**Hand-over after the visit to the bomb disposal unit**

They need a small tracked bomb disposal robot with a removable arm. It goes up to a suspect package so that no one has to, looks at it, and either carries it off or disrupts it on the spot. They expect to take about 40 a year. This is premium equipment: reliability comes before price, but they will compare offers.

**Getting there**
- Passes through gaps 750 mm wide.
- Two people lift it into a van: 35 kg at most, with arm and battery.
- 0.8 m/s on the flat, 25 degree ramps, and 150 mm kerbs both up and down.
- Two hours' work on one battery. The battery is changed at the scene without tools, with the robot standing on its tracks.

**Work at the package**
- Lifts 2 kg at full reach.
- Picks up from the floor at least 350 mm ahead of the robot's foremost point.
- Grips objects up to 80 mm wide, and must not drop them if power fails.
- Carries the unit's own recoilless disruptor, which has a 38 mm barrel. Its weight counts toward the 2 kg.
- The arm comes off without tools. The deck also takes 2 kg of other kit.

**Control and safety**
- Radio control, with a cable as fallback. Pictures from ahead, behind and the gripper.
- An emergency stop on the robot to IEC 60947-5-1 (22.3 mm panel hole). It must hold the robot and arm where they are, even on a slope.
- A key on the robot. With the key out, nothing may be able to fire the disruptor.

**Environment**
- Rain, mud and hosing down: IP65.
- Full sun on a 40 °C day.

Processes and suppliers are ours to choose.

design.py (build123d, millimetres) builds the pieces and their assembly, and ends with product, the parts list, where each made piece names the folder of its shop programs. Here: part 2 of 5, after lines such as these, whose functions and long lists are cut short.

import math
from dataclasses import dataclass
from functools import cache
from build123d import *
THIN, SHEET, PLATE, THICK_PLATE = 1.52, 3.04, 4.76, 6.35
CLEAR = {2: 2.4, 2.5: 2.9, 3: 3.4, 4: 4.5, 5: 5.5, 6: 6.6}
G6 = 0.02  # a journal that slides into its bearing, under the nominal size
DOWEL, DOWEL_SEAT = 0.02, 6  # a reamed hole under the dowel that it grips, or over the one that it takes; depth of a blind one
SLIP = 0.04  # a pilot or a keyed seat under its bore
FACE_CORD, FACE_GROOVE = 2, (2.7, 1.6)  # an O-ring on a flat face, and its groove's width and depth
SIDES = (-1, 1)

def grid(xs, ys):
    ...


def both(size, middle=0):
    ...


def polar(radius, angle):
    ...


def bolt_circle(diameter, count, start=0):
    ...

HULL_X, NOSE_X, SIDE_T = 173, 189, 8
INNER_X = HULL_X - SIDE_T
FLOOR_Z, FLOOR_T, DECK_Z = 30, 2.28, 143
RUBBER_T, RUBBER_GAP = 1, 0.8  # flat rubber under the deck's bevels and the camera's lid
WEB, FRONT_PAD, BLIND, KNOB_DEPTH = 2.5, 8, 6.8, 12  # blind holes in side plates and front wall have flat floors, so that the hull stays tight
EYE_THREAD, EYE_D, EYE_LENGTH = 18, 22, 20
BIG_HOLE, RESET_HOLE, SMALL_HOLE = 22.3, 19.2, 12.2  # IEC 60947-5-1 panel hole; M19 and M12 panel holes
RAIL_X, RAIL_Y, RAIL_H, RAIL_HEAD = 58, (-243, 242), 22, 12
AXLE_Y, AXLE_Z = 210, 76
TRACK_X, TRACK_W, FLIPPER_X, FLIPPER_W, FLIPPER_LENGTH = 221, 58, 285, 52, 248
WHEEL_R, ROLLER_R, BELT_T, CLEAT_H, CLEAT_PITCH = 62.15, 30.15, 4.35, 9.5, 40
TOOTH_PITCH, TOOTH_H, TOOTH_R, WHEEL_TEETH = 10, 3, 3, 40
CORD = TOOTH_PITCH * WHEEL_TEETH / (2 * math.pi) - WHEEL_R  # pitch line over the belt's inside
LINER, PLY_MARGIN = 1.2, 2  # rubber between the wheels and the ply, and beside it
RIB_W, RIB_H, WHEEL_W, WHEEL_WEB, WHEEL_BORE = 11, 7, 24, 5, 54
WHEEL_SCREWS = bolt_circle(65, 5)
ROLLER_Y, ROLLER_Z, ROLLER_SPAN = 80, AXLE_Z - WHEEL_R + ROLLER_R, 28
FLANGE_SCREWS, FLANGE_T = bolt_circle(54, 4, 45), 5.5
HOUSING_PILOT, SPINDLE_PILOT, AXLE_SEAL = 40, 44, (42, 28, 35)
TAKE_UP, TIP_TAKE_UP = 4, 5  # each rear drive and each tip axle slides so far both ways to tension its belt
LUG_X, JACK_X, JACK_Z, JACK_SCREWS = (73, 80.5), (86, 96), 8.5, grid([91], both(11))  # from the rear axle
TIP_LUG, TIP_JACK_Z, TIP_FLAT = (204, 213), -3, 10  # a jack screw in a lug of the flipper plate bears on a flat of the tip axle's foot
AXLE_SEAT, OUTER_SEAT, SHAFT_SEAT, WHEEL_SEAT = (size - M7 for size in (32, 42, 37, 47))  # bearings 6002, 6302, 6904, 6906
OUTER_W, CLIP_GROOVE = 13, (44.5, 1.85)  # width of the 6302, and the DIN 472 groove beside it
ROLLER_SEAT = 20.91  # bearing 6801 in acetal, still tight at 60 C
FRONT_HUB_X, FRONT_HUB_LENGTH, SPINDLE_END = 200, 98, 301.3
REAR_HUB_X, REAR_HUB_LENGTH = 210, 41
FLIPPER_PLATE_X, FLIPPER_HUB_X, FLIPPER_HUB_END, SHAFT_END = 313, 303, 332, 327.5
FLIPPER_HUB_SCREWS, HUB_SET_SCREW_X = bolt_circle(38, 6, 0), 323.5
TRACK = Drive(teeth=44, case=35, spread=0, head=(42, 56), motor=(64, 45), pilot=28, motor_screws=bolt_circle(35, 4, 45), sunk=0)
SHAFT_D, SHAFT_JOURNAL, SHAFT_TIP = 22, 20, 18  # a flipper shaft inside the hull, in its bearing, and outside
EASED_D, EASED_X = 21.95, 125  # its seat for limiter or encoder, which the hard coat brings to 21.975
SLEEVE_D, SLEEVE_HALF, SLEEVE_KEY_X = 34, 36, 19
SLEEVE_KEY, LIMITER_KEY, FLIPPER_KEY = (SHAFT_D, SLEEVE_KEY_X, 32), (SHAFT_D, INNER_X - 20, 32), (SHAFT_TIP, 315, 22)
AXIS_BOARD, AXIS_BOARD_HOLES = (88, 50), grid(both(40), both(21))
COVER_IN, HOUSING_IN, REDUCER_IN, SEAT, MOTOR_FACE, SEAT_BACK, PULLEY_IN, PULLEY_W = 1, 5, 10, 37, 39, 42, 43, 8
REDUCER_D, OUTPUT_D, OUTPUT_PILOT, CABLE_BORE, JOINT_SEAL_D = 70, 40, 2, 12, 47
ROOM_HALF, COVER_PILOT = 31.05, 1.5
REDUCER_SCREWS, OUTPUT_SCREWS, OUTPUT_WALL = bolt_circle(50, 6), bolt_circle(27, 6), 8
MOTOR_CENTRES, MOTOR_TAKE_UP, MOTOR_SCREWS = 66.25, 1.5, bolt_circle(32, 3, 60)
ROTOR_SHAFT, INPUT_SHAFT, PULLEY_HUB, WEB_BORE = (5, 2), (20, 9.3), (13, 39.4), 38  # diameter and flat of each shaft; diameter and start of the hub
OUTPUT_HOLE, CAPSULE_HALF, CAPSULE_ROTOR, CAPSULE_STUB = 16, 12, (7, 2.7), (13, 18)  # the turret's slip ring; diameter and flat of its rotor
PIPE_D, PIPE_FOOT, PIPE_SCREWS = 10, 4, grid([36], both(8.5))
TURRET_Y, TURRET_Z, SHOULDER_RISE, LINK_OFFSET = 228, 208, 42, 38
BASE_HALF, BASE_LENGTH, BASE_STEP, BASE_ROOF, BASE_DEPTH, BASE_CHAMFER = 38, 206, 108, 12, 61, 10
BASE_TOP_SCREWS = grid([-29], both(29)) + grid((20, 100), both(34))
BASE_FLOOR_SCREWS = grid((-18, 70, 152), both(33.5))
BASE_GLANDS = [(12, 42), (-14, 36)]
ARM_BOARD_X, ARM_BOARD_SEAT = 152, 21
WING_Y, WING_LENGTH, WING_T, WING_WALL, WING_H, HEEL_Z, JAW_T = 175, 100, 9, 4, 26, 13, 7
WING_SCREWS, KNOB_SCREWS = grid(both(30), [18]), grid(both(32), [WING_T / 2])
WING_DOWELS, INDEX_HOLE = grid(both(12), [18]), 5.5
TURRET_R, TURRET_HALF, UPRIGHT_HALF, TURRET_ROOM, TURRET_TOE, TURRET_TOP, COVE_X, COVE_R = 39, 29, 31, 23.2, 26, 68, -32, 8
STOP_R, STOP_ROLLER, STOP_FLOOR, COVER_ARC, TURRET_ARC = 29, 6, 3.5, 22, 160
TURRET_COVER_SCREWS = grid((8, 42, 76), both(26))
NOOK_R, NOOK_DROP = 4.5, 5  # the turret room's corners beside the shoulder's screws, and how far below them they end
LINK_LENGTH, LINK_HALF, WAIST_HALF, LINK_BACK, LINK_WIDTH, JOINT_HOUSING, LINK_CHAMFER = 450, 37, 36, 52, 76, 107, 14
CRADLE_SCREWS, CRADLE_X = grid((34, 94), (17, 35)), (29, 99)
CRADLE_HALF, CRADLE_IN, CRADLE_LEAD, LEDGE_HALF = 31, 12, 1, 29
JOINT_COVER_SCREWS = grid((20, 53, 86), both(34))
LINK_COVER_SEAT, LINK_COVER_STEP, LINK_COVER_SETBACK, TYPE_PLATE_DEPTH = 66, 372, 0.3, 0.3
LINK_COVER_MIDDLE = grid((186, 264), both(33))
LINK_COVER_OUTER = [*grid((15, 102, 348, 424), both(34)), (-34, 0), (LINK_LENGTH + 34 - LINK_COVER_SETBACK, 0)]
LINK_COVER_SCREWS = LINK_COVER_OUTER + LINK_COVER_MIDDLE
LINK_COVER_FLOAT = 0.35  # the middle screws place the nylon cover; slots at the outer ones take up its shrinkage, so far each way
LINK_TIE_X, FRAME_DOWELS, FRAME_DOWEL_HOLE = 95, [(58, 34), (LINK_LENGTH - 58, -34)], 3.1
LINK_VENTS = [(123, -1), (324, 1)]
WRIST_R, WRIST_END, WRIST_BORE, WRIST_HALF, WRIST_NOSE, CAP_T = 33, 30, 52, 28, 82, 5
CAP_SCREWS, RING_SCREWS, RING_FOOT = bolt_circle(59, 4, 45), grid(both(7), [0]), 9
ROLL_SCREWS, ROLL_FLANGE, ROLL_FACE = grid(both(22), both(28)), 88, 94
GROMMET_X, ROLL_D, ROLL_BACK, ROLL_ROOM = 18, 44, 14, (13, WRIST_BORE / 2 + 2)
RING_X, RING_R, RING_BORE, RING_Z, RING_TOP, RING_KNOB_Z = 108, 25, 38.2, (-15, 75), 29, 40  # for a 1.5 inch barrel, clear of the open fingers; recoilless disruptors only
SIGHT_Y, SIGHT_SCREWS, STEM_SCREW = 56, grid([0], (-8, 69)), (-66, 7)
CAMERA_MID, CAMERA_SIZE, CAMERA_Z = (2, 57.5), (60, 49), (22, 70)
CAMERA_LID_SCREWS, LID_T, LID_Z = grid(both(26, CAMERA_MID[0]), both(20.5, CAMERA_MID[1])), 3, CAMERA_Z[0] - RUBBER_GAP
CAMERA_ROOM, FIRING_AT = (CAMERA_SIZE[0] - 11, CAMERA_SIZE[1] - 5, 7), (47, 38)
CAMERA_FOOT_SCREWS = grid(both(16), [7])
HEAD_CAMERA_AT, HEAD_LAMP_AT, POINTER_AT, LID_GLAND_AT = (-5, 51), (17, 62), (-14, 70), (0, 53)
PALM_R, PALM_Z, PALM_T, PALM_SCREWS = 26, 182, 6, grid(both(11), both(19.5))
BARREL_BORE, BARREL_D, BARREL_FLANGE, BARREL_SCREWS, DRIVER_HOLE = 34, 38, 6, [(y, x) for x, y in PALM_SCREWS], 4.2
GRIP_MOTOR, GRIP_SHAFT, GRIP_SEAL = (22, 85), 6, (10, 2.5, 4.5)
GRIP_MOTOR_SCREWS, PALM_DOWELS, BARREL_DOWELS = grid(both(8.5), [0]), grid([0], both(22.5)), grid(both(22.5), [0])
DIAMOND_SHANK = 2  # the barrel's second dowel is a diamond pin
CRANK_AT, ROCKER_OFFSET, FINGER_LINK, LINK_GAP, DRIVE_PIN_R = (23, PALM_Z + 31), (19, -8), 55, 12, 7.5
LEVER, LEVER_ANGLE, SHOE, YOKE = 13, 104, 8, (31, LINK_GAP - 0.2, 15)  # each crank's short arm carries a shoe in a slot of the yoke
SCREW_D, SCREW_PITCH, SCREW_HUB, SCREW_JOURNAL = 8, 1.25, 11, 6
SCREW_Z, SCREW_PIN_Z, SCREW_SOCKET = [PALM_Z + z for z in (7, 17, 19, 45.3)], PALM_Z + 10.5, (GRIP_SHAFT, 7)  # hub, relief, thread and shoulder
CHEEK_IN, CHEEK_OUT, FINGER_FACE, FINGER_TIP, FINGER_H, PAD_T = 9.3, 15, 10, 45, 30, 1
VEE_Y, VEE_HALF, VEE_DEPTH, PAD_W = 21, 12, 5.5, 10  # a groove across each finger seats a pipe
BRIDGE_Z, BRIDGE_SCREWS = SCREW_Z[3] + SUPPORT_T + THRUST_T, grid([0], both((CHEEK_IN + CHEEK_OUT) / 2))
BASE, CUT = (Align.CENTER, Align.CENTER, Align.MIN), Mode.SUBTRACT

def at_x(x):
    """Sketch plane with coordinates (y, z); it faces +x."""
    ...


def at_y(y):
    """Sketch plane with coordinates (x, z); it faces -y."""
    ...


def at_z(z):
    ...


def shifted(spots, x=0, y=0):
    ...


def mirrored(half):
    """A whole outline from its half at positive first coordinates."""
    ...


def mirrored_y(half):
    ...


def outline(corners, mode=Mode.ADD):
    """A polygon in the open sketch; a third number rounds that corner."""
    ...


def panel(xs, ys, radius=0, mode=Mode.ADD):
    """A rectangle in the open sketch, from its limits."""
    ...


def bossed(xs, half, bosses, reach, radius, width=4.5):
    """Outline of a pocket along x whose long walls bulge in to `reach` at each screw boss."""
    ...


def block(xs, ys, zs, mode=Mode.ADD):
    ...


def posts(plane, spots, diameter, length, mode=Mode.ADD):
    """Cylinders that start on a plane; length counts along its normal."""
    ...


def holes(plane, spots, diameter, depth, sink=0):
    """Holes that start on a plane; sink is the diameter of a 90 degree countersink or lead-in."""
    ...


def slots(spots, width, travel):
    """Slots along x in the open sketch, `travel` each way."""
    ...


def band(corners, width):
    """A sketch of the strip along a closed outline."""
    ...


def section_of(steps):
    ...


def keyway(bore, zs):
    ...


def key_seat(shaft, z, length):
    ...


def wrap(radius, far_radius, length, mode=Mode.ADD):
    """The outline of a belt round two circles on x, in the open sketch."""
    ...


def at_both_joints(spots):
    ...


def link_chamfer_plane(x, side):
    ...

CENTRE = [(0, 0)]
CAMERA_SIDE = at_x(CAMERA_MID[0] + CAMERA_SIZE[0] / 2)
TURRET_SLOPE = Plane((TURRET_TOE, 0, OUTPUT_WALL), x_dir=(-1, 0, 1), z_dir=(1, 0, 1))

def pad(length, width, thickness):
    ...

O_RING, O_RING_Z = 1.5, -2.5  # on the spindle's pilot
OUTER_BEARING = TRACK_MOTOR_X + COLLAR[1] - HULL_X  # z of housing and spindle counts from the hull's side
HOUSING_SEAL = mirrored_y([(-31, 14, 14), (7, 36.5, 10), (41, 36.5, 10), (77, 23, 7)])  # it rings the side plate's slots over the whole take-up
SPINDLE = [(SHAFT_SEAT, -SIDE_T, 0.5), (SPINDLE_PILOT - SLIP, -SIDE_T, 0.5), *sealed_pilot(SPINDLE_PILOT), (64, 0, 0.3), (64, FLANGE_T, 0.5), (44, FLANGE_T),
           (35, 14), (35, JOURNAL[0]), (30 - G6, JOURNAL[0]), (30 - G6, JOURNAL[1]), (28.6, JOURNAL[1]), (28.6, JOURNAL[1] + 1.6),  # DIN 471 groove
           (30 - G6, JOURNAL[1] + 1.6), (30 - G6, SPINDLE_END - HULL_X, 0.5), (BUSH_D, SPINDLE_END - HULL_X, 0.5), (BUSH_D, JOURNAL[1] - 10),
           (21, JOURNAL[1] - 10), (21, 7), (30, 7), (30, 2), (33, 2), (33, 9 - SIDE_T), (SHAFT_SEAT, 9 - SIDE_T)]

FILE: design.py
def make_axle_housing():
    """Dowelled to the gear case, it slides with it along the side plate; the case screws clamp the plate between them. With the belt on, a straight
    key reaches two of them past the wheel's rim and two through its holes"""
    (seal, _, top), clip = AXLE_SEAL, OUTER_BEARING + OUTER_W
    with BuildPart() as housing:
        with BuildSketch():
            outline(HOUSING_SEAL)
            offset(amount=3.5)
        extrude(amount=FLANGE_T)
        block(LUG_X, both(6), (FLANGE_T, JACK_Z + 4.5))
        posts(at_z(0), CENTRE, HOUSING_PILOT - SLIP, -6)
        posts(at_z(0), CENTRE, 52, top)
        extrude(band(HOUSING_SEAL, FACE_GROOVE[0]), FACE_GROOVE[1], mode=CUT)
        holes(at_z(-6), CENTRE, 34, top)
        holes(at_z(OUTER_BEARING), CENTRE, OUTER_SEAT, OUTER_W)  # bearing, circlip and seal go in from the wheel's side
        holes(at_z(clip), CENTRE, *CLIP_GROOVE)
        holes(at_z(top), CENTRE, seal, clip - top, seal + 1)
        holes(at_z(0), TRACK.screws, CLEAR[5], FLANGE_T)
        holes(at_z(0), TRACK.dowels, 5 - DOWEL, FLANGE_T)
    return housing.part


def make_tension_block():  # its jack screw pushes the axle housing back
    with BuildPart() as jack:
        with BuildSketch():
            panel(JACK_X, both(16), 2)
        extrude(amount=FLANGE_T)
        block(JACK_X, both(6), (0, JACK_Z + 5.5))
        holes(at_z(0), JACK_SCREWS, CLEAR[4], FLANGE_T)
        holes(at_x(JACK_X[0]), [(0, JACK_Z)], 5, JACK_X[1] - JACK_X[0])
    return jack.part


def make_spindle():
    with BuildPart() as spindle:
        revolve(section_of(SPINDLE), Axis.Z)
        holes(at_z(0), FLANGE_SCREWS, CLEAR[4], FLANGE_T)
    return spindle.part


HUB_PILOT, HUB_FLANGE, HUB_FLANGE_T = WHEEL_BORE - 0.1, 74, 6
REAR_HUB = [(12, 0, 0.5), (HUB_FLANGE, 0, 0.5), (HUB_FLANGE, HUB_FLANGE_T, 0.3), (HUB_PILOT, HUB_FLANGE_T), (HUB_PILOT, 14, 0.5), (30, 14),
            (30, REAR_HUB_LENGTH, 0.3), (12, REAR_HUB_LENGTH, 0.5)]
MAIN_SEAT, FLIPPER_SEAT = TRACK_X + WHEEL_WEB - FRONT_HUB_X, FLIPPER_X - WHEEL_WEB - FRONT_HUB_X
FRONT_HUB = [(WHEEL_SEAT, 0, 0.5), (HUB_PILOT, 0, 0.5), (HUB_PILOT, MAIN_SEAT), (HUB_FLANGE, MAIN_SEAT, 0.3), (HUB_FLANGE, MAIN_SEAT + HUB_FLANGE_T),
             (49, MAIN_SEAT + HUB_FLANGE_T), (49, FLIPPER_SEAT - HUB_FLANGE_T), (HUB_FLANGE, FLIPPER_SEAT - HUB_FLANGE_T), (HUB_FLANGE, FLIPPER_SEAT, 0.3),
             (HUB_PILOT, FLIPPER_SEAT), (HUB_PILOT, FRONT_HUB_LENGTH, 0.5), (WHEEL_SEAT, FRONT_HUB_LENGTH, 0.5), (WHEEL_SEAT, FRONT_HUB_LENGTH - 9),
             (44, FRONT_HUB_LENGTH - 9), (44, 9), (WHEEL_SEAT, 9)]


def make_rear_hub():
    with BuildPart() as hub:
        revolve(section_of(REAR_HUB), Axis.Z)
        keyway(12, (0, REAR_HUB_LENGTH))
        holes(at_z(0), WHEEL_SCREWS, 4, HUB_FLANGE_T)
    return hub.part


def make_front_hub():
    with BuildPart() as hub:
        revolve(section_of(FRONT_HUB), Axis.Z)
        holes(at_z(MAIN_SEAT), WHEEL_SCREWS, 4, FLIPPER_SEAT - MAIN_SEAT)
    return hub.part


def spacer_steps(bore, outside, collar, length):
    """A tube between two inner rings; its collar keeps it in line until the axle is in."""
    return mirrored_y([(collar, 2, 0.3), (outside, 2), (outside, length / 2, 0.2), (bore, length / 2, 0.4)])


HUB_SPACER, ROLLER_SPACER = spacer_steps(30.3, 34, 43.5, FRONT_HUB_LENGTH - 18), spacer_steps(12.2, 15, 18.2, ROLLER_SPAN - 10)


def make_hub_spacer():
    with BuildPart() as spacer:
        revolve(section_of(HUB_SPACER), Axis.Z)
    return spacer.part


def make_roller_spacer():
    with BuildPart() as spacer:
        revolve(section_of(ROLLER_SPACER), Axis.Z)
    return spacer.part


END_CAP_T = FLIPPER_HUB_END - SHAFT_END
END_CAP = [(0, 0), (29.6, 0, 0.3), (29.6, END_CAP_T, 0.8), (0, END_CAP_T)]


def make_end_cap():
    with BuildPart() as cap:
        revolve(section_of(END_CAP), Axis.Z)
        holes(at_z(END_CAP_T), CENTRE, CLEAR[5], -END_CAP_T, 11.3)
    return cap.part


RIB_GROOVE = (2 * (WHEEL_R - RIB_H - 0.5), RIB_W / 2 + 0.5)
WHEEL_HALF = [(WHEEL_BORE, 0, 0.5), (RIB_GROOVE[0], 0), (*RIB_GROOVE, 0.8), (2 * WHEEL_R, RIB_GROOVE[1]), (2 * WHEEL_R, WHEEL_W), (112, WHEEL_W, 0.5),
              (112, 14), (95, WHEEL_WEB), (WHEEL_BORE, WHEEL_WEB, 0.5)]


def make_wheel_half():  # two of them, back to back, leave a groove for the belt's guide rib
    with BuildPart() as wheel:
        revolve(section_of(WHEEL_HALF), Axis.Z)
        holes(at_z(0), WHEEL_SCREWS, CLEAR[4], WHEEL_WEB)
        holes(at_z(0), bolt_circle(80, 10, 18), 14, WHEEL_WEB)
        holes(at_z(0), bolt_circle(2 * (WHEEL_R + TOOTH_R - TOOTH_H), WHEEL_TEETH), 2 * TOOTH_R + 0.5, WHEEL_W)
    return wheel.part


def belt_stations(far_radius, length, pitch):
    """Places of cleats or teeth on a belt's inside, x pointing out of the loop; they start from the top of the drive wheel."""
    near, far = WHEEL_R + CORD, far_radius + CORD
    angle = math.acos((near - far) / length)
    runs = [2 * (math.pi - angle) * near, length * math.sin(angle), 2 * angle * far, length * math.sin(angle)]
    places = []
    for k in range(round(sum(runs) / pitch)):
        along, leg = ((math.pi / 2 - angle) * near + k * pitch) % sum(runs), 0
        while along > runs[leg]:
            along, leg = along - runs[leg], leg + 1
        turn = (angle + along / near, -angle, along / far - angle, angle)[leg]
        places.append(Pos(length * (leg > 1), 0) * Rot(0, 0, math.degrees(turn)) * Pos(far_radius if leg > 1 else WHEEL_R, along * (leg % 2)))
    return places


MAIN_LOOP, FLIPPER_LOOP = (WHEEL_R, 2 * AXLE_Y, TRACK_W), (ROLLER_R, FLIPPER_LENGTH, FLIPPER_W)


def cord_ply(far_radius, length, width):  # an endless woven sleeve on the pitch line carries the belt's pull
    with BuildPart(mode=Mode.PRIVATE) as ply:
        with BuildSketch():  # rubber covers it on all sides
            for rise, mode in ((2 * CORD - LINER, Mode.ADD), (LINER, CUT)):
                wrap(WHEEL_R + rise, far_radius + rise, length, mode)
        extrude(amount=width / 2 - PLY_MARGIN, both=True)
    return ply.part


def cleated_belt(far_radius, length, width):
    with BuildPart() as belt:
        with BuildSketch():
            wrap(WHEEL_R + BELT_T, far_radius + BELT_T, length)
            wrap(WHEEL_R, far_radius, length, CUT)
            with Locations(*belt_stations(far_radius, length, CLEAT_PITCH)):
                outline(mirrored_y([(BELT_T - 1, 3.5), (BELT_T + CLEAT_H, 2)]))
            with Locations(*(at * Pos(TOOTH_R - TOOTH_H, 0) for at in belt_stations(far_radius, length, TOOTH_PITCH))):
                Circle(TOOTH_R)
        extrude(amount=width / 2, both=True)
        with BuildSketch():  # guide rib
            wrap(WHEEL_R + 1, far_radius + 1, length)
            wrap(WHEEL_R - RIB_H, far_radius - RIB_H, length, CUT)
        extrude(amount=RIB_W / 2, both=True)
        for side in SIDES:  # pegs of the mould carry the ply by its edges, and leave these notches
            with BuildSketch(at_z(side * width / 2)):
                with Locations(*belt_stations(far_radius, length, TOOTH_PITCH / 2)[1::8]):
                    panel((-0.5, CORD), both(1))
            extrude(amount=-side * 2 * PLY_MARGIN, mode=CUT)
        add(cord_ply(far_radius, length, width), mode=CUT)
    return belt.part


def make_main_belt():
    return cleated_belt(*MAIN_LOOP)


def make_flipper_belt():
    return cleated_belt(*FLIPPER_LOOP)


ROLLER_D = 2 * (ROLLER_R - TOOTH_H)
ROLLER_HALF = [(2 * (ROLLER_R - RIB_H), RIB_GROOVE[1]), (ROLLER_D, RIB_GROOVE[1]), (ROLLER_D, 21, 1), (46, 21, 0.5),
               (46, ROLLER_SPAN / 2), (ROLLER_SEAT, ROLLER_SPAN / 2, 0.4), (ROLLER_SEAT, ROLLER_SPAN / 2 - 5), (18.5, ROLLER_SPAN / 2 - 5)]
ROLLER = mirrored_y(ROLLER_HALF)


def make_roller():  # tip wheel and road roller; its groove guides the rib, and rides on it between teeth
    with BuildPart() as roller:
        revolve(section_of(ROLLER), Axis.Z)
    return roller.part


ROAD_REACH, TIP_REACH = TRACK_X - HULL_X, FLIPPER_PLATE_X - FLIPPER_X


def stub_axle_steps(reach):
    """z counts from the roller's middle; the foot stands `reach` behind it."""
    half = ROLLER_SPAN / 2
    return [(0, -reach), (22, -reach, 0.3), (22, 5 - reach), (14.5, -half - 2), (14.5, -half), (12 - G6, -half), (12 - G6, half, 0.4), (0, half)]


def stub_axle(reach):
    with BuildPart() as axle:
        revolve(section_of(stub_axle_steps(reach)), Axis.Z)
        holes(at_z(-reach), CENTRE, 6, 17)
        holes(at_z(ROLLER_SPAN / 2), CENTRE, 5, -13)
    return axle.part


def make_roller_axle():
    return stub_axle(ROAD_REACH)


def make_tip_axle():
    plain = stub_axle(TIP_REACH)
    with BuildPart() as axle:
        add(plain)
        block((-2 * TIP_FLAT, -TIP_FLAT), both(TIP_FLAT), (-TIP_REACH, 0), CUT)
    return axle.part


# The end and its key seat pass the seal's lip without touching; a 15 degree cone then leads the lip onto its track.
TIP_D = SHAFT_TIP - 0.06
FLIPPER_SHAFT = [(0, 0.2), (SHAFT_D, 0.2, 0.8), (SHAFT_D, EASED_X), (EASED_D, EASED_X + 1), (EASED_D, INNER_X, 0.3), (SHAFT_JOURNAL - SLIP, INNER_X),
                 (SHAFT_JOURNAL - SLIP, HULL_X + 10), (TIP_D, HULL_X + 14), (TIP_D, SHAFT_END, 0.8), (0, SHAFT_END)]
SHAFT_SLEEVE = mirrored_y([(SLEEVE_D, SLEEVE_HALF, 0.5), (SHAFT_D + 0.05, SLEEVE_HALF, 0.5)])


def make_flipper_shaft():  # one for each flipper, both alike; a keyed sleeve joins them
    with BuildPart() as shaft:
        revolve(section_of(FLIPPER_SHAFT), Axis.Z)
        for seat in (SLEEVE_KEY, LIMITER_KEY, FLIPPER_KEY):
            extrude(key_seat(*seat), 5, mode=CUT)
        holes(at_z(SHAFT_END), CENTRE, 5, -16)
    return shaft.part


def make_shaft_sleeve():
    with BuildPart() as sleeve:
        revolve(section_of(SHAFT_SLEEVE), Axis.Z)
        keyway(SHAFT_D, both(SLEEVE_HALF))
        holes(at_y(0), grid([0], both(SLEEVE_KEY_X)), 4, -SLEEVE_D / 2)
    return sleeve.part


HUB_SHOULDER, HUB_FACE, HUB_RECESS = (x - FLIPPER_HUB_X for x in (FLIPPER_PLATE_X + THICK_PLATE, FLIPPER_HUB_END, SHAFT_END))
FLIPPER_HUB = [(SHAFT_TIP, 0, 0.5), (30 - SLIP, 0, 0.5), (30 - SLIP, HUB_SHOULDER), (46, HUB_SHOULDER, 0.3), (46, HUB_FACE, 1), (30, HUB_FACE, 0.3),
               (30, HUB_RECESS), (SHAFT_TIP, HUB_RECESS)]


def make_flipper_hub():
    with BuildPart() as hub:
        revolve(section_of(FLIPPER_HUB), Axis.Z)
        keyway(SHAFT_TIP, (0, HUB_FACE))
        holes(at_z(HUB_SHOULDER), FLIPPER_HUB_SCREWS, 4, HUB_FACE - HUB_SHOULDER)
        holes(at_y(0), [(0, HUB_SET_SCREW_X - FLIPPER_HUB_X)], 4, -23)
    return hub.part


def make_flipper_plate():
    root, tip, rib = 48, 22, 5
    with BuildPart() as plate:
        with BuildSketch():
            wrap(root, tip, FLIPPER_LENGTH)
            for near, far, half, far_half in ((56, 96, 32, 28), (104, 144, 27, 23), (152, TIP_LUG[0], 22.5, 17)):  # windows
                outline(mirrored_y([(near, half, 7), (far, far_half, 7)]), CUT)
            with Locations((FLIPPER_LENGTH, 0)):  # the tip axle slides here to tension the belt
                SlotCenterToCenter(2 * TIP_TAKE_UP, CLEAR[6], mode=CUT)
        extrude(amount=THICK_PLATE)
        with BuildSketch():  # two ribs inside the belt's loop make it a channel
            wrap(root, tip, FLIPPER_LENGTH)
            wrap(root - rib, tip - rib, FLIPPER_LENGTH, CUT)
            panel((54, 220), both(root), mode=Mode.INTERSECT)
        extrude(amount=-16)
        with BuildSketch():  # the jack screw's lug
            panel(TIP_LUG, both(8), 1)
        extrude(amount=-9)
        holes(at_x(TIP_LUG[0]), [(0, TIP_JACK_Z)], 5, TIP_LUG[1] - TIP_LUG[0])
        holes(at_z(0), CENTRE, 30, THICK_PLATE)
        holes(at_z(0), FLIPPER_HUB_SCREWS, CLEAR[4], THICK_PLATE)
    return plate.part


# ================================================================ arm; pedestal and link are drawn in their drive set's frame
def base_outline(end, end_radius):
    outline(mirrored_y([(-BASE_HALF, BASE_HALF, 16), (end, BASE_HALF, end_radius)]))


def motor_holes():
    """The motor slides in slots to tension the belt."""
    with BuildSketch(at_z(MOTOR_FACE)) as sketch:
        slots(shifted(MOTOR_SCREWS, MOTOR_CENTRES), CLEAR[3], MOTOR_TAKE_UP)
        slots([(MOTOR_CENTRES, 0)], 19, MOTOR_TAKE_UP)
    return sketch.sketch


def stop_groove(plane, middle, half):
    with BuildSketch(plane) as sketch:
        SlotArc(Edge.make_three_point_arc(*(polar(STOP_R, middle + k * half) for k in (-1, 0, 1))), STOP_ROLLER + 0.2)
    return sketch.sketch


def make_pedestal():
    bottom, seat = at_z(BASE_DEPTH), REDUCER_D / 2 + 0.05
    board_screws = shifted(AXIS_BOARD_HOLES, ARM_BOARD_X)
    with BuildPart() as base:
        with BuildSketch(at_z(HOUSING_IN)):
            base_outline(BASE_LENGTH, 8)
        extrude(amount=BASE_DEPTH - HOUSING_IN)
        with BuildSketch(at_x(BASE_STEP)):  # the tail is lower, with two chamfers
            outline(mirrored([(BASE_HALF, 0), (BASE_HALF, BASE_ROOF + BASE_CHAMFER), (BASE_HALF - BASE_CHAMFER, BASE_ROOF)]))
        extrude(amount=BASE_LENGTH - BASE_STEP, mode=CUT)
        with BuildSketch(at_z(HOUSING_IN)):  # room for reducer and motor
            Circle(seat)
            outline(mirrored_y([(0, ROOM_HALF), (BASE_STEP - 3, ROOM_HALF, 8)]))
        extrude(amount=SEAT - HOUSING_IN, mode=CUT)
        holes(at_z(SEAT), [(MOTOR_CENTRES, 0)], 48, MOTOR_FACE - SEAT)
        with BuildSketch(bottom):  # belt room
            outline(bossed((-4, BASE_LENGTH - 6), 33.5, (70, 152), 30, 8))
            panel((-33, 20), both(30), 12)
        extrude(amount=SEAT_BACK - BASE_DEPTH, mode=CUT)
        with BuildSketch(bottom):  # board bay, open to the motor
            outline(bossed((92, BASE_LENGTH - 6), 33.5, (152,), 30, 8))
        extrude(amount=ARM_BOARD_SEAT - BASE_DEPTH, mode=CUT)
        with BuildSketch(at_z(ARM_BOARD_SEAT)):  # relief under the board, between its four seats; it runs out into the motor's room
            outline(shifted(mirrored_y([(-60, 16, 7.5), (-35, 16, 3), (-35, 27, 7.5), (35, 27, 7.5), (35, 16, 3), (47, 16, 7.5)]), ARM_BOARD_X))
        extrude(amount=BASE_ROOF + WEB - ARM_BOARD_SEAT, mode=CUT)
        extrude(motor_holes(), SEAT_BACK - MOTOR_FACE, mode=CUT)
        holes(at_z(SEAT), CENTRE, WEB_BORE, SEAT_BACK - SEAT)
        holes(at_z(SEAT_BACK), REDUCER_SCREWS, CLEAR[4], SEAT - SEAT_BACK, 9.1)
        holes(at_z(HOUSING_IN), BASE_TOP_SCREWS, 3, 9)
        holes(bottom, BASE_FLOOR_SCREWS, 3, -9)
        holes(at_z(ARM_BOARD_SEAT), board_screws, 3, -6.5)
        holes(at_z(SEAT), PIPE_SCREWS, 3, SEAT_BACK - SEAT)
        holes(at_x(BASE_LENGTH), BASE_GLANDS, 12, -6)
        for side in SIDES:
            for spots, diameter in ((WING_SCREWS, 5), (WING_DOWELS, 4 - DOWEL)):
                holes(at_y(side * BASE_HALF), [(TURRET_Y - WING_Y + y, TURRET_Z - DECK_Z - RAIL_H - z) for y, z in spots], diameter, side * 8)
    return base.part


def cover_pilot():
    """A ring that centres the seal in the reducer's bore"""
    posts(at_z(HOUSING_IN), CENTRE, REDUCER_D, COVER_PILOT)
    holes(at_z(HOUSING_IN), CENTRE, REDUCER_D - 6, COVER_PILOT)


def make_pedestal_cover():
    thickness = HOUSING_IN - COVER_IN
    with BuildPart() as cover:
        with BuildSketch(at_z(COVER_IN)):
            base_outline(BASE_STEP, 1)
        extrude(amount=thickness)
        cover_pilot()
        holes(at_z(COVER_IN), CENTRE, JOINT_SEAL_D, thickness, JOINT_SEAL_D + 0.8)
        holes(at_z(COVER_IN), BASE_TOP_SCREWS, CLEAR[3], thickness, 6.8)
        extrude(stop_groove(at_z(STOP_FLOOR), 180, COVER_ARC), -STOP_FLOOR, mode=CUT)
        block((-BASE_HALF, -STOP_R), both(2.5), (0, STOP_FLOOR), CUT)  # the groove drains through a notch
    return cover.part


def make_pedestal_floor():
    with BuildPart() as floor:
        with BuildSketch():
            base_outline(BASE_LENGTH, 8)
        extrude(amount=THIN)
        holes(at_z(0), BASE_FLOOR_SCREWS, CLEAR[3], THIN)
    return floor.part


TUBE_END = PULLEY_IN + PULLEY_W + 1


def make_stand_pipe():
    """It holds the slip ring's rotor still, and leads its wires through the turning reducer and past the pulley"""
    (diameter, flat), (top, stub_end), foot = CAPSULE_ROTOR, CAPSULE_STUB, both(5, PIPE_SCREWS[0][0])
    roof, end = TUBE_END + 0.6, BASE_DEPTH - 0.4
    with BuildPart() as pipe:
        posts(at_z(top + 0.5), CENTRE, PIPE_D, end - top - 0.5)
        block((0, foot[1]), both(PIPE_D / 2), (roof, end))
        block(foot, both(PIPE_D / 2), (SEAT_BACK, roof))
        block(foot, both(12), (SEAT_BACK, SEAT_BACK + PIPE_FOOT))
        with BuildSketch(at_z(top)):
            Circle(diameter / 2 + 0.2)
            panel((flat + 0.2, diameter), both(diameter), mode=CUT)
        extrude(amount=stub_end - top, mode=CUT)
        holes(at_z(stub_end), CENTRE, diameter + 0.4, end)
        with BuildSketch(at_y(3)):  # the channel sweeps out of the bore
            outline([(0, roof - 4), (2, roof - 4), (2, roof + 1.4, 4), (foot[1], roof + 1.4), (foot[1], end), (0, end)])
        extrude(amount=6, mode=CUT)
        holes(at_z(SEAT_BACK), PIPE_SCREWS, CLEAR[3], PIPE_FOOT)
    return pipe.part


WING_X = RAIL_X + RAIL_HEAD


def make_wing():
    back = BASE_HALF + WING_WALL
    with BuildPart() as wing:
        with BuildSketch(at_y(WING_LENGTH / 2)):
            outline([(BASE_HALF, 0), (WING_X, 0), (WING_X, HEEL_Z + 1), (back, WING_H), (BASE_HALF, WING_H)])
        extrude(amount=WING_LENGTH)
        with BuildSketch(at_z(HEEL_Z)):  # a gusset stays at each end
            panel((back, WING_X + 20), both(WING_LENGTH / 2 - 5), 6)
        extrude(amount=WING_H, mode=CUT)
        with BuildSketch(at_z(WING_T)):  # and a pad for the jaw's heel over each knob
            panel((back, WING_X - 4), both(WING_LENGTH / 2 - 5), 6)
            panel((back, WING_X), both(20))
        extrude(amount=WING_H, mode=CUT)
        holes(at_x(BASE_HALF), WING_SCREWS, CLEAR[5], WING_WALL)
        holes(at_x(BASE_HALF), WING_DOWELS, 4 + DOWEL, WING_WALL)
        holes(at_z(0), [(RAIL_X, 0)], 5 - DOWEL, WING_T)
        holes(at_x(WING_X), KNOB_SCREWS, 5, -14)
    return wing.part


JAW_LENGTH, JAW_ROOT = WING_LENGTH - 12, (1, -4.42)
JAW_SECTION = [(-2.5, HEEL_Z + 3), (-2.5, HEEL_Z), (0, HEEL_Z), (0, HEEL_Z - 1), (1, HEEL_Z - 1), JAW_ROOT, (-2.5, -6.44), (-2.5, -10), (JAW_T, -10), (JAW_T, HEEL_Z + 3)]


def make_rail_jaw():
    """It rocks on its heel; its 30 degree wedge goes under the rail's head and draws the lip down on the wing."""
    with BuildPart() as jaw:
        with BuildSketch(at_y(JAW_LENGTH / 2)):
            outline(JAW_SECTION)
        extrude(amount=JAW_LENGTH)
        holes(at_x(0), KNOB_SCREWS, CLEAR[5], JAW_T)
    return jaw.part

def make_turret():
    upright = at_x(-LINK_OFFSET)
    with BuildPart() as turret:
        with BuildSketch(at_y(TURRET_R + 1)):
            outline([(TURRET_R + 1, 0), (TURRET_R + 1, OUTPUT_WALL), (TURRET_TOE, OUTPUT_WALL), (TURRET_TOE + OUTPUT_WALL - TURRET_TOP, TURRET_TOP),
                     (-LINK_OFFSET, TURRET_TOP), (-LINK_OFFSET, 0)])
        extrude(amount=2 * TURRET_R + 2)
        with BuildSketch() as foot:
            Circle(TURRET_R)
            panel((-TURRET_R - 1, 0), both(UPRIGHT_HALF))
            fillet([v for v in foot.vertices() if -LINK_OFFSET < v.X < -1], COVE_R)
        extrude(amount=TURRET_TOP, mode=Mode.INTERSECT)
        for side in SIDES:  # the gussets blend into foot and upright
            with BuildPart(mode=CUT) as cove:
                block((COVE_X, 2 * TURRET_R), (side * TURRET_HALF, side * 2 * TURRET_R), (OUTPUT_WALL, 2 * TURRET_TOP))
                fillet(cove.edges(), COVE_R)
        extrude(stop_groove(at_z(0), 0, TURRET_ARC), STOP_ROLLER - STOP_FLOOR + 0.2, mode=CUT)
        with BuildSketch(at_z(OUTPUT_WALL)):  # room for screws and cable
            panel((OUTPUT_WALL - LINK_OFFSET, 19.5), both(TURRET_ROOM), 8)
        extrude(amount=TURRET_TOP, mode=CUT)
        with BuildSketch(at_z(SHOULDER_RISE - NOOK_DROP)):  # tighter corners leave a flat seat under the shoulder's outer screw heads
            panel((OUTPUT_WALL - LINK_OFFSET, 0), both(TURRET_ROOM), NOOK_R)
        extrude(amount=TURRET_TOP, mode=CUT)
        for plane, height in ((at_z(0), 0), (upright, SHOULDER_RISE)):
            holes(plane, [(0, height)], OUTPUT_D + SLIP, OUTPUT_PILOT, OUTPUT_D + 1)
            holes(plane, [(0, height)], OUTPUT_HOLE, OUTPUT_WALL)
            holes(plane, shifted(OUTPUT_SCREWS, 0, height), CLEAR[5], OUTPUT_WALL)
        holes(TURRET_SLOPE, TURRET_COVER_SCREWS, 2.5, -7)
    return turret.part


def make_turret_cover():
    with BuildPart() as cover:
        with BuildSketch():
            panel((2, 83), both(TURRET_HALF), 2)
        extrude(amount=THIN)
        holes(at_z(0), TURRET_COVER_SCREWS, CLEAR[2.5], THIN)
    return cover.part


LINK_BOARD_SCREWS = at_both_joints(shifted(AXIS_BOARD_HOLES, ARM_BOARD_X))
JOINT_ENDS = (Pos(0, 0), Pos(LINK_LENGTH, 0) * Rot(0, 0, 180))


def make_link():
    back, seat = at_z(LINK_BACK), REDUCER_D / 2 + 0.05
    waist = (JOINT_HOUSING, LINK_LENGTH - JOINT_HOUSING)
    with BuildPart() as link:
        with BuildSketch(at_z(HOUSING_IN)):
            wrap(LINK_HALF, LINK_HALF, LINK_LENGTH)
        extrude(amount=LINK_BACK - HOUSING_IN)
        with BuildSketch(at_x(waist[0])):  # the waist is narrower, with two chamfers
            panel(both(LINK_HALF + 1), (0, LINK_BACK))
            outline(mirrored([(WAIST_HALF - LINK_CHAMFER, HOUSING_IN), (WAIST_HALF, HOUSING_IN + LINK_CHAMFER), (WAIST_HALF, LINK_BACK)]), CUT)
        extrude(amount=waist[1] - waist[0], mode=CUT)
        with BuildSketch(at_y(-WAIST_HALF)):  # recess for the type plate
            panel((182, 282), (23, 47), 3.5)
        extrude(amount=-TYPE_PLATE_DEPTH, mode=CUT)
        with BuildSketch(at_z(HOUSING_IN)):  # rooms for reducers and motors
            with Locations(*JOINT_ENDS):
                Circle(seat)
                outline(mirrored_y([(0, ROOM_HALF), (JOINT_HOUSING - 2, ROOM_HALF, 6)]))
        extrude(amount=SEAT - HOUSING_IN, mode=CUT)
        with BuildSketch(back):  # belt room
            with Locations(*JOINT_ENDS):
                wrap(ROOM_HALF, ROOM_HALF, JOINT_HOUSING)
        extrude(amount=SEAT_BACK - LINK_BACK, mode=CUT)
        for half, top in ((ROOM_HALF, MOTOR_FACE), (LEDGE_HALF, SEAT_BACK)):  # windows for the cradles, with a ledge to stop on
            with BuildSketch(at_z(SEAT)):
                with Locations(*JOINT_ENDS):
                    outline(mirrored_y([(33, 16.5, 4), (22.5, 16.5, 6), (22.5, half, 6), (JOINT_HOUSING - 2, half, 6)]))
            extrude(amount=top - SEAT, mode=CUT)
        with BuildSketch(back):  # board bay
            outline(bossed((112, LINK_LENGTH - 112), 33.5, (186, 264), 30, 6))
            with Locations(*JOINT_ENDS):
                panel((90, ARM_BOARD_X), both(ROOM_HALF), 6)
        extrude(amount=ARM_BOARD_SEAT - LINK_BACK, mode=CUT)
        with BuildSketch(at_z(ARM_BOARD_SEAT)):  # reliefs under the boards, into which the vents open
            with Locations(*JOINT_ENDS):
                panel(both(35, ARM_BOARD_X), both(27), 6)
        extrude(amount=-7, mode=CUT)
        with BuildSketch(at_z(ARM_BOARD_SEAT)):
            panel((90, LINK_LENGTH - 90), both(17), 6)
        extrude(amount=HOUSING_IN + 3 - ARM_BOARD_SEAT, mode=CUT)
        holes(at_z(SEAT), at_both_joints(CENTRE), WEB_BORE, SEAT_BACK - SEAT)
        holes(at_z(SEAT_BACK), at_both_joints(REDUCER_SCREWS), CLEAR[4], SEAT - SEAT_BACK, 9.1)
        holes(at_z(HOUSING_IN), at_both_joints(JOINT_COVER_SCREWS), 3, 9)
        holes(back, LINK_COVER_SCREWS, 3, -9)
        holes(back, FRAME_DOWELS, 3 - DOWEL, -DOWEL_SEAT)
        holes(at_z(ARM_BOARD_SEAT), LINK_BOARD_SCREWS, 3, -7)
        for side in SIDES:
            holes(at_y(side * LINK_HALF), at_both_joints(CRADLE_SCREWS), CLEAR[3], side * 7, 6.8)
        for x, side in LINK_VENTS:
            holes(link_chamfer_plane(x, side), CENTRE, 5, -6)
    return link.part


def make_motor_cradle():
    with BuildPart() as cradle:
        with BuildSketch(at_x(CRADLE_X[0])):
            outline(mirrored([(CRADLE_HALF, CRADLE_IN), (CRADLE_HALF, MOTOR_FACE - CRADLE_LEAD), (CRADLE_HALF - CRADLE_LEAD * math.tan(math.radians(30)), MOTOR_FACE),
                              (LEDGE_HALF - 0.5, MOTOR_FACE), (LEDGE_HALF - 0.5, SEAT_BACK)]))
        extrude(amount=CRADLE_X[1] - CRADLE_X[0])
        block(CRADLE_X, both(25), (0, MOTOR_FACE), CUT)
        with BuildSketch(at_z(MOTOR_FACE)):
            panel((0, 42), both(23), 6)
        extrude(amount=SEAT_BACK - MOTOR_FACE, mode=CUT)
        extrude(motor_holes(), SEAT_BACK - MOTOR_FACE, mode=CUT)
        holes(at_y(LINK_HALF), CRADLE_SCREWS, 3, 2 * LINK_HALF)
    return cradle.part


JOINT_COVER_SEAT = 3


def make_joint_cover():
    thickness = HOUSING_IN - COVER_IN
    with BuildPart() as cover:
        with BuildSketch(at_z(COVER_IN)):
            Circle(LINK_HALF)
            outline(mirrored_y([(0, LINK_HALF), (JOINT_HOUSING, LINK_HALF, 3)]))
        extrude(amount=thickness)
        cover_pilot()
        holes(at_z(COVER_IN), CENTRE, JOINT_SEAL_D, thickness, JOINT_SEAL_D + 0.8)
        holes(at_z(COVER_IN), JOINT_COVER_SCREWS, 7.5, JOINT_COVER_SEAT - COVER_IN)
        holes(at_z(COVER_IN), JOINT_COVER_SCREWS, CLEAR[3], thickness)
    return cover.part


def make_link_frame():
    """The band between link and cover; the harness is tied to the tongues of its two bridges."""
    with BuildPart() as frame:
        with BuildSketch():
            wrap(LINK_HALF, LINK_HALF, LINK_LENGTH)
            wrap(30, 30, LINK_LENGTH, CUT)
            with Locations(*JOINT_ENDS):
                outline(shifted(mirrored_y([(-11, 32), (-5, 32), (-5, 3, 1), (4, 3, 1), (4, 6, 1), (9, 6, 1)]), LINK_TIE_X))
        extrude(amount=PLATE)
        holes(at_z(0), LINK_COVER_SCREWS, CLEAR[3], PLATE)
        holes(at_z(0), FRAME_DOWELS, FRAME_DOWEL_HOLE, PLATE)
    return frame.part


def make_link_cover():
    rim, wall, drop = LINK_BACK + PLATE, 2, 3
    with BuildPart() as cover:
        for inset, mode in ((0, Mode.ADD), (wall, CUT)):
            for length, height in ((LINK_LENGTH, LINK_WIDTH - drop), (LINK_COVER_STEP, LINK_WIDTH)):
                with BuildPart(mode=mode) as shell:
                    with BuildSketch(at_z(rim)):
                        half = LINK_HALF - inset - (LINK_COVER_SETBACK if length == LINK_LENGTH else 0)
                        wrap(half, half, length)
                    extrude(amount=height - inset - rim)
                    fillet(shell.edges().group_by(Axis.Z)[-1], 7 - inset)
                    if inset:  # the screw bosses stay joined to wall and roof, and shut each counterbore off from the inside
                        holes(at_z(rim), LINK_COVER_SCREWS, 10, LINK_WIDTH)
        holes(at_z(LINK_COVER_SEAT), LINK_COVER_SCREWS, 6.6, LINK_WIDTH)
        holes(at_z(rim), LINK_COVER_MIDDLE, CLEAR[3], LINK_WIDTH)
        with BuildSketch(at_z(rim)):
            slots(LINK_COVER_OUTER, CLEAR[3], LINK_COVER_FLOAT)
        extrude(amount=LINK_COVER_SEAT - rim, mode=CUT)
    return cover.part


# ================================================================ wrist and gripper
def make_wrist_housing():
    joint, end = at_x(-LINK_OFFSET), at_x(WRIST_END)
    with BuildPart() as wrist:
        posts(joint, CENTRE, 2 * WRIST_R, LINK_OFFSET + WRIST_END)
        block(both(WRIST_HALF), both(WRIST_R), (0, WRIST_NOSE))
        holes(end, CENTRE, WRIST_BORE, OUTPUT_WALL - LINK_OFFSET - WRIST_END, WRIST_BORE + 1)
        with BuildSketch(at_z(WRIST_NOSE)):  # room for the roll actuator
            RectangleRounded(50, 48, 8)
            RectangleRounded(32, 60, 8)
        extrude(amount=ROLL_ROOM[1] - WRIST_NOSE, mode=CUT)
        holes(at_z(ROLL_ROOM[0]), CENTRE, ROLL_D + 2, WRIST_NOSE)
        holes(joint, CENTRE, OUTPUT_D + SLIP, OUTPUT_PILOT, OUTPUT_D + 1)
        holes(joint, CENTRE, OUTPUT_HOLE, OUTPUT_WALL)
        holes(joint, OUTPUT_SCREWS, CLEAR[5], OUTPUT_WALL)
        holes(end, CAP_SCREWS, 3, -9)
        holes(at_z(WRIST_NOSE), ROLL_SCREWS, 4, -10)
        holes(at_y(WRIST_R), CAMERA_FOOT_SCREWS, 3, 10)
        holes(at_z(-WRIST_R), [(GROMMET_X, 0)], 9, 10)
    return wrist.part


WRIST_CAP = [(0, -2), (WRIST_BORE - 0.2, -2, 0.4), (WRIST_BORE - 0.2, 0), (2 * WRIST_R, 0, 0.3), (2 * WRIST_R, CAP_T, 0.6), (0, CAP_T)]


def make_wrist_cap():
    with BuildPart() as cap:
        revolve(section_of(WRIST_CAP), Axis.Z)
        holes(at_z(0), CAP_SCREWS, CLEAR[3], CAP_T)
        holes(at_z(-2), RING_SCREWS, 5, CAP_T + 2)
    return cap.part


def make_disruptor_clamp():
    foot, length = WRIST_END + CAP_T - RING_X, RING_Z[1] - RING_Z[0]
    screws = [(y, z) for z, y in RING_SCREWS]
    with BuildPart() as clamp:
        with BuildSketch(at_z(RING_Z[0])) as ring:
            Circle(RING_R)
            outline(mirrored([(18, 12), (7, RING_TOP)]))
            fillet([v for v in ring.vertices() if 12 < v.Y < RING_R], 8)
        extrude(amount=length)
        with BuildSketch(at_z(RING_Z[0])) as stem:
            Circle(RING_R)
            outline(mirrored_y([(foot, 11), (foot + RING_FOOT, 11), (foot + 2 * RING_FOOT, 7), (0, 7)]))
            fillet([v for v in stem.vertices() if -RING_R < v.X < -1], 8)
        extrude(amount=-2 * RING_Z[0])
        holes(at_z(RING_Z[0]), CENTRE, RING_BORE, length / 2, RING_BORE + 2)
        holes(at_z(RING_Z[1]), CENTRE, RING_BORE, -length / 2, RING_BORE + 2)
        holes(at_x(foot), screws, CLEAR[5], RING_FOOT)
        holes(at_x(foot + RING_FOOT), screws, 9, RING_R - foot)  # the driver passes through the far wall
        holes(at_x(0), [(0, RING_KNOB_Z)], 6, RING_R)
        holes(at_y(RING_TOP), SIGHT_SCREWS, 4, 12)
        holes(at_z(RING_Z[0]), [STEM_SCREW], 3, 9)
    return clamp.part


def make_camera_housing():
    front = at_z(CAMERA_Z[1])
    with BuildPart() as housing:
        with BuildSketch(at_z(CAMERA_Z[0])):
            with Locations(CAMERA_MID):
                RectangleRounded(*CAMERA_SIZE, 4)
        extrude(amount=CAMERA_Z[1] - CAMERA_Z[0])
        with BuildSketch(at_z(CAMERA_Z[0])):
            with Locations(CAMERA_MID):
                RectangleRounded(*CAMERA_ROOM)
        extrude(amount=CAMERA_Z[1] - CAMERA_Z[0] - 5, mode=CUT)
        holes(front, [HEAD_CAMERA_AT, HEAD_LAMP_AT], EYE_THREAD, -5)
        holes(front, [POINTER_AT], 12, -5)
        holes(at_z(CAMERA_Z[0]), CAMERA_LID_SCREWS, 2.5, 9)
        holes(CAMERA_SIDE, [FIRING_AT], 8, -6)
    return housing.part


def make_camera_lid():
    """It closes the camera housing on a gasket all round, and is its foot on the wrist."""
    with BuildPart() as lid:
        with BuildSketch(at_z(LID_Z)):
            with Locations(CAMERA_MID):
                RectangleRounded(*CAMERA_SIZE, 4)
        extrude(amount=-LID_T)
        block(both(20.5), (WRIST_R, WRIST_R + LID_T), (2, LID_Z))
        holes(at_z(LID_Z), CAMERA_LID_SCREWS, CLEAR[2.5], -LID_T)
        holes(at_z(LID_Z), [LID_GLAND_AT], SMALL_HOLE, -LID_T)
        holes(at_y(WRIST_R), CAMERA_FOOT_SCREWS, CLEAR[3], -LID_T)
    return lid.part


def make_camera_gasket():
    with BuildPart() as gasket:
        with BuildSketch():
            with Locations(CAMERA_MID):
                RectangleRounded(*CAMERA_SIZE, 4)
                RectangleRounded(*CAMERA_ROOM, mode=CUT)
        extrude(amount=RUBBER_T)
        holes(at_z(0), CAMERA_LID_SCREWS, CLEAR[2.5], RUBBER_T)
    return gasket.part


BARREL_RECESS = 0.8 * O_RING  # for an O-ring at each end
BARREL_HALF = (PALM_Z - ROLL_FACE) / 2
BARREL = shifted(mirrored_y([(BARREL_D, BARREL_HALF - BARREL_FLANGE), (2 * PALM_R, BARREL_HALF - BARREL_FLANGE), (2 * PALM_R, BARREL_HALF, 0.3), (BARREL_D, BARREL_HALF),
                             (BARREL_D, BARREL_HALF - BARREL_RECESS), (BARREL_BORE, BARREL_HALF - BARREL_RECESS)]), 0, ROLL_FACE + BARREL_HALF)


def make_gripper_barrel():
    with BuildPart() as barrel:
        revolve(section_of(BARREL), Axis.Z)
        holes(at_z(ROLL_FACE), BARREL_SCREWS, CLEAR[3], BARREL_FLANGE)
        holes(at_z(PALM_Z), BARREL_SCREWS, DRIVER_HOLE, -BARREL_FLANGE)
        holes(at_z(PALM_Z), PALM_SCREWS, 3, -BARREL_FLANGE)
        holes(at_z(ROLL_FACE), BARREL_DOWELS[:1], 3 - DOWEL, BARREL_FLANGE)
        holes(at_z(ROLL_FACE), BARREL_DOWELS[1:], DIAMOND_SHANK - DOWEL, BARREL_FLANGE)
        holes(at_z(PALM_Z), PALM_DOWELS, 3 - DOWEL, -BARREL_FLANGE)
    return barrel.part


ROCKER_AT = (CRANK_AT[0] + ROCKER_OFFSET[0], CRANK_AT[1] + ROCKER_OFFSET[1])


def make_gripper_head():
    half = ROCKER_AT[0] + 6
    with BuildPart() as head:
        with BuildSketch(at_z(PALM_Z)) as plate:
            Circle(PALM_R)
            panel(both(half), both(CHEEK_OUT))
            fillet([v for v in plate.vertices() if abs(v.X) < PALM_R - 1], 6)
        extrude(amount=PALM_T)
        with BuildSketch(at_y(CHEEK_OUT)):
            outline(mirrored([(half, PALM_Z), (half, ROCKER_AT[1] + 5, 5), (11, BRIDGE_Z, 6)]))
        extrude(amount=2 * CHEEK_OUT)
        block(both(half), both(CHEEK_IN), (PALM_Z + PALM_T, BRIDGE_Z), CUT)
        holes(at_z(PALM_Z), CENTRE, 12.1, GRIP_SEAL[1])
        holes(at_z(PALM_Z), CENTRE, *GRIP_SEAL[::2])
        holes(at_z(PALM_Z), CENTRE, GRIP_SHAFT + 0.5, PALM_T)
        holes(at_z(PALM_Z), GRIP_MOTOR_SCREWS, CLEAR[2], PALM_T)
        holes(at_z(PALM_Z), PALM_SCREWS, CLEAR[3], PALM_T)
        holes(at_z(PALM_Z), PALM_DOWELS, 3 + DOWEL, PALM_T)
        holes(at_y(CHEEK_OUT), mirrored([CRANK_AT, ROCKER_AT]), 3.98, 2 * CHEEK_OUT)
        holes(at_z(BRIDGE_Z), BRIDGE_SCREWS, 3, -8)
    return head.part


def make_thrust_bridge():  # gripping draws the lead screw forward, against the thrust bearing under this plate
    with BuildPart() as bridge:
        with BuildSketch():
            RectangleRounded(18, 2 * CHEEK_OUT + 2, 3)
        extrude(amount=PLATE)
        holes(at_z(0), CENTRE, SCREW_JOURNAL + 0.1, PLATE)
        holes(at_z(0), BRIDGE_SCREWS, CLEAR[3], PLATE)
    return bridge.part


LEAD_SCREW = [(0, SCREW_Z[0]), (SCREW_HUB, SCREW_Z[0], 0.3), (SCREW_HUB, SCREW_Z[1], 0.3), (6.3, SCREW_Z[1]), (6.3, SCREW_Z[2]), (SCREW_D, SCREW_Z[2]),
              (SCREW_D, SCREW_Z[3], 0.3), (SCREW_JOURNAL - G6, SCREW_Z[3]), (SCREW_JOURNAL - G6, BRIDGE_Z + 4.5, 0.3), (0, BRIDGE_Z + 4.5)]


def make_lead_screw():  # its thread locks itself, so the grip holds without power
    with BuildPart() as screw:
        revolve(section_of(LEAD_SCREW), Axis.Z)
        holes(at_z(SCREW_Z[0]), CENTRE, *SCREW_SOCKET)
        holes(at_x(-SCREW_HUB / 2), [(0, SCREW_PIN_Z)], 2 - DOWEL, SCREW_HUB)
    return screw.part


def make_yoke():  # the lead screw's nut
    with BuildPart() as yoke:
        with BuildSketch(at_y(YOKE[1] / 2)):
            RectangleRounded(*YOKE[::2], 1)
            for side in SIDES:
                panel((side * (CRANK_AT[0] - LEVER - SHOE / 2 - 0.4), side * YOKE[0]), both(SHOE / 2 + 0.03), 1.7, CUT)
        extrude(amount=YOKE[1])
        holes(at_z(-YOKE[2] / 2), CENTRE, SCREW_D, YOKE[2])
    return yoke.part


def make_shoe():
    with BuildPart() as shoe:
        with BuildSketch():
            RectangleRounded(SHOE, SHOE, 1.5)
            Circle(4.1 / 2, mode=CUT)
        extrude(amount=YOKE[1] / 2, both=True)
    return shoe.part


LEVER_END = polar(LEVER, LEVER_ANGLE)


def make_crank_link():
    with BuildPart() as plate:
        with BuildSketch() as bell_crank:
            wrap(5, 5, FINGER_LINK)
            with Locations(Rot(0, 0, LEVER_ANGLE)):
                wrap(5, 4.5, LEVER)
            fillet(bell_crank.vertices().sort_by_distance((*polar(6, LEVER_ANGLE / 2), 0))[0], 4)
        extrude(amount=SHEET)
        holes(at_z(0), grid((0, FINGER_LINK), [0]), 4.1, SHEET)
        holes(at_z(0), [(DRIVE_PIN_R, 0)], 2.98, SHEET)
        holes(at_z(0), [LEVER_END], 3.98, SHEET)
    return plate.part


def make_finger_link():
    with BuildPart() as plate:
        with BuildSketch():
            wrap(5, 5, FINGER_LINK)
        extrude(amount=SHEET)
        holes(at_z(0), grid((0, FINGER_LINK), [0]), 4.1, SHEET)
        holes(at_z(0), [(DRIVE_PIN_R, 0)], 2.98, SHEET)
    return plate.part


ROCKER_BLOCK_HOLES = [(4.1, 0), (2.98, DRIVE_PIN_R)]


def make_rocker_block():  # ties the two rocker plates together
    with BuildPart() as spacer:
        with BuildSketch(at_z(-LINK_GAP / 2)):
            wrap(3.8, 3.8, DRIVE_PIN_R)
        extrude(amount=LINK_GAP)
        for diameter, x in ROCKER_BLOCK_HOLES:
            holes(at_z(-LINK_GAP / 2), [(x, 0)], diameter, LINK_GAP)
    return spacer.part


def make_finger():
    x, y = ROCKER_OFFSET
    with BuildPart() as finger:
        with BuildSketch(at_z(-FINGER_H / 2)):
            outline([(-FINGER_FACE, FINGER_TIP, 1), (-FINGER_FACE, VEE_Y + VEE_HALF), (VEE_DEPTH - FINGER_FACE, VEE_Y, 6), (-FINGER_FACE, VEE_Y - VEE_HALF),
                     (-FINGER_FACE, -2, 4), (x + 2, y - 8, 5), (x + 7, y + 2, 5), (x - 2, 14, 10), (-2, FINGER_TIP, 1)])
        extrude(amount=FINGER_H)
        for side in SIDES:  # the tongue between the link plates
            block((-20, 40), (-20, 8), (side * LINK_GAP / 2 - side * 0.1, side * FINGER_H), CUT)
        holes(at_z(-FINGER_H / 2), [(0, 0), ROCKER_OFFSET], 4, FINGER_H)
        holes(at_z(-FINGER_H / 2), [(5, 17)], 9, FINGER_H)
    return finger.part


def make_finger_pad():
    return pad(FINGER_H - 2, PAD_W, PAD_T)


PIN_GRIP = LINK_GAP / 2 + SHEET + 0.2
FINGER_PIN = [(0, -PIN_GRIP - 1.5), (7, -PIN_GRIP - 1.5, 0.3), (7, -PIN_GRIP), (4.02, -PIN_GRIP), (4.02, PIN_GRIP), (3.2, PIN_GRIP),
              (3.2, PIN_GRIP + 0.7), (4.02, PIN_GRIP + 0.7), (4.02, PIN_GRIP + 2, 0.3), (0, PIN_GRIP + 2)]  # groove for DIN 6799 3.2


def make_finger_pin():
    with BuildPart() as pin:
        revolve(section_of(FINGER_PIN), Axis.Z)
    return pin.part


def turned(steps):
    with BuildPart() as part:
        revolve(section_of(steps), Axis.Z)
    return part.part


@cache
def make_ring(bore, outside, start, end):
    """Bearing rings, seals, washers, spacers and pins."""
    return turned([(bore, start), (outside, start), (outside, end), (bore, end)])
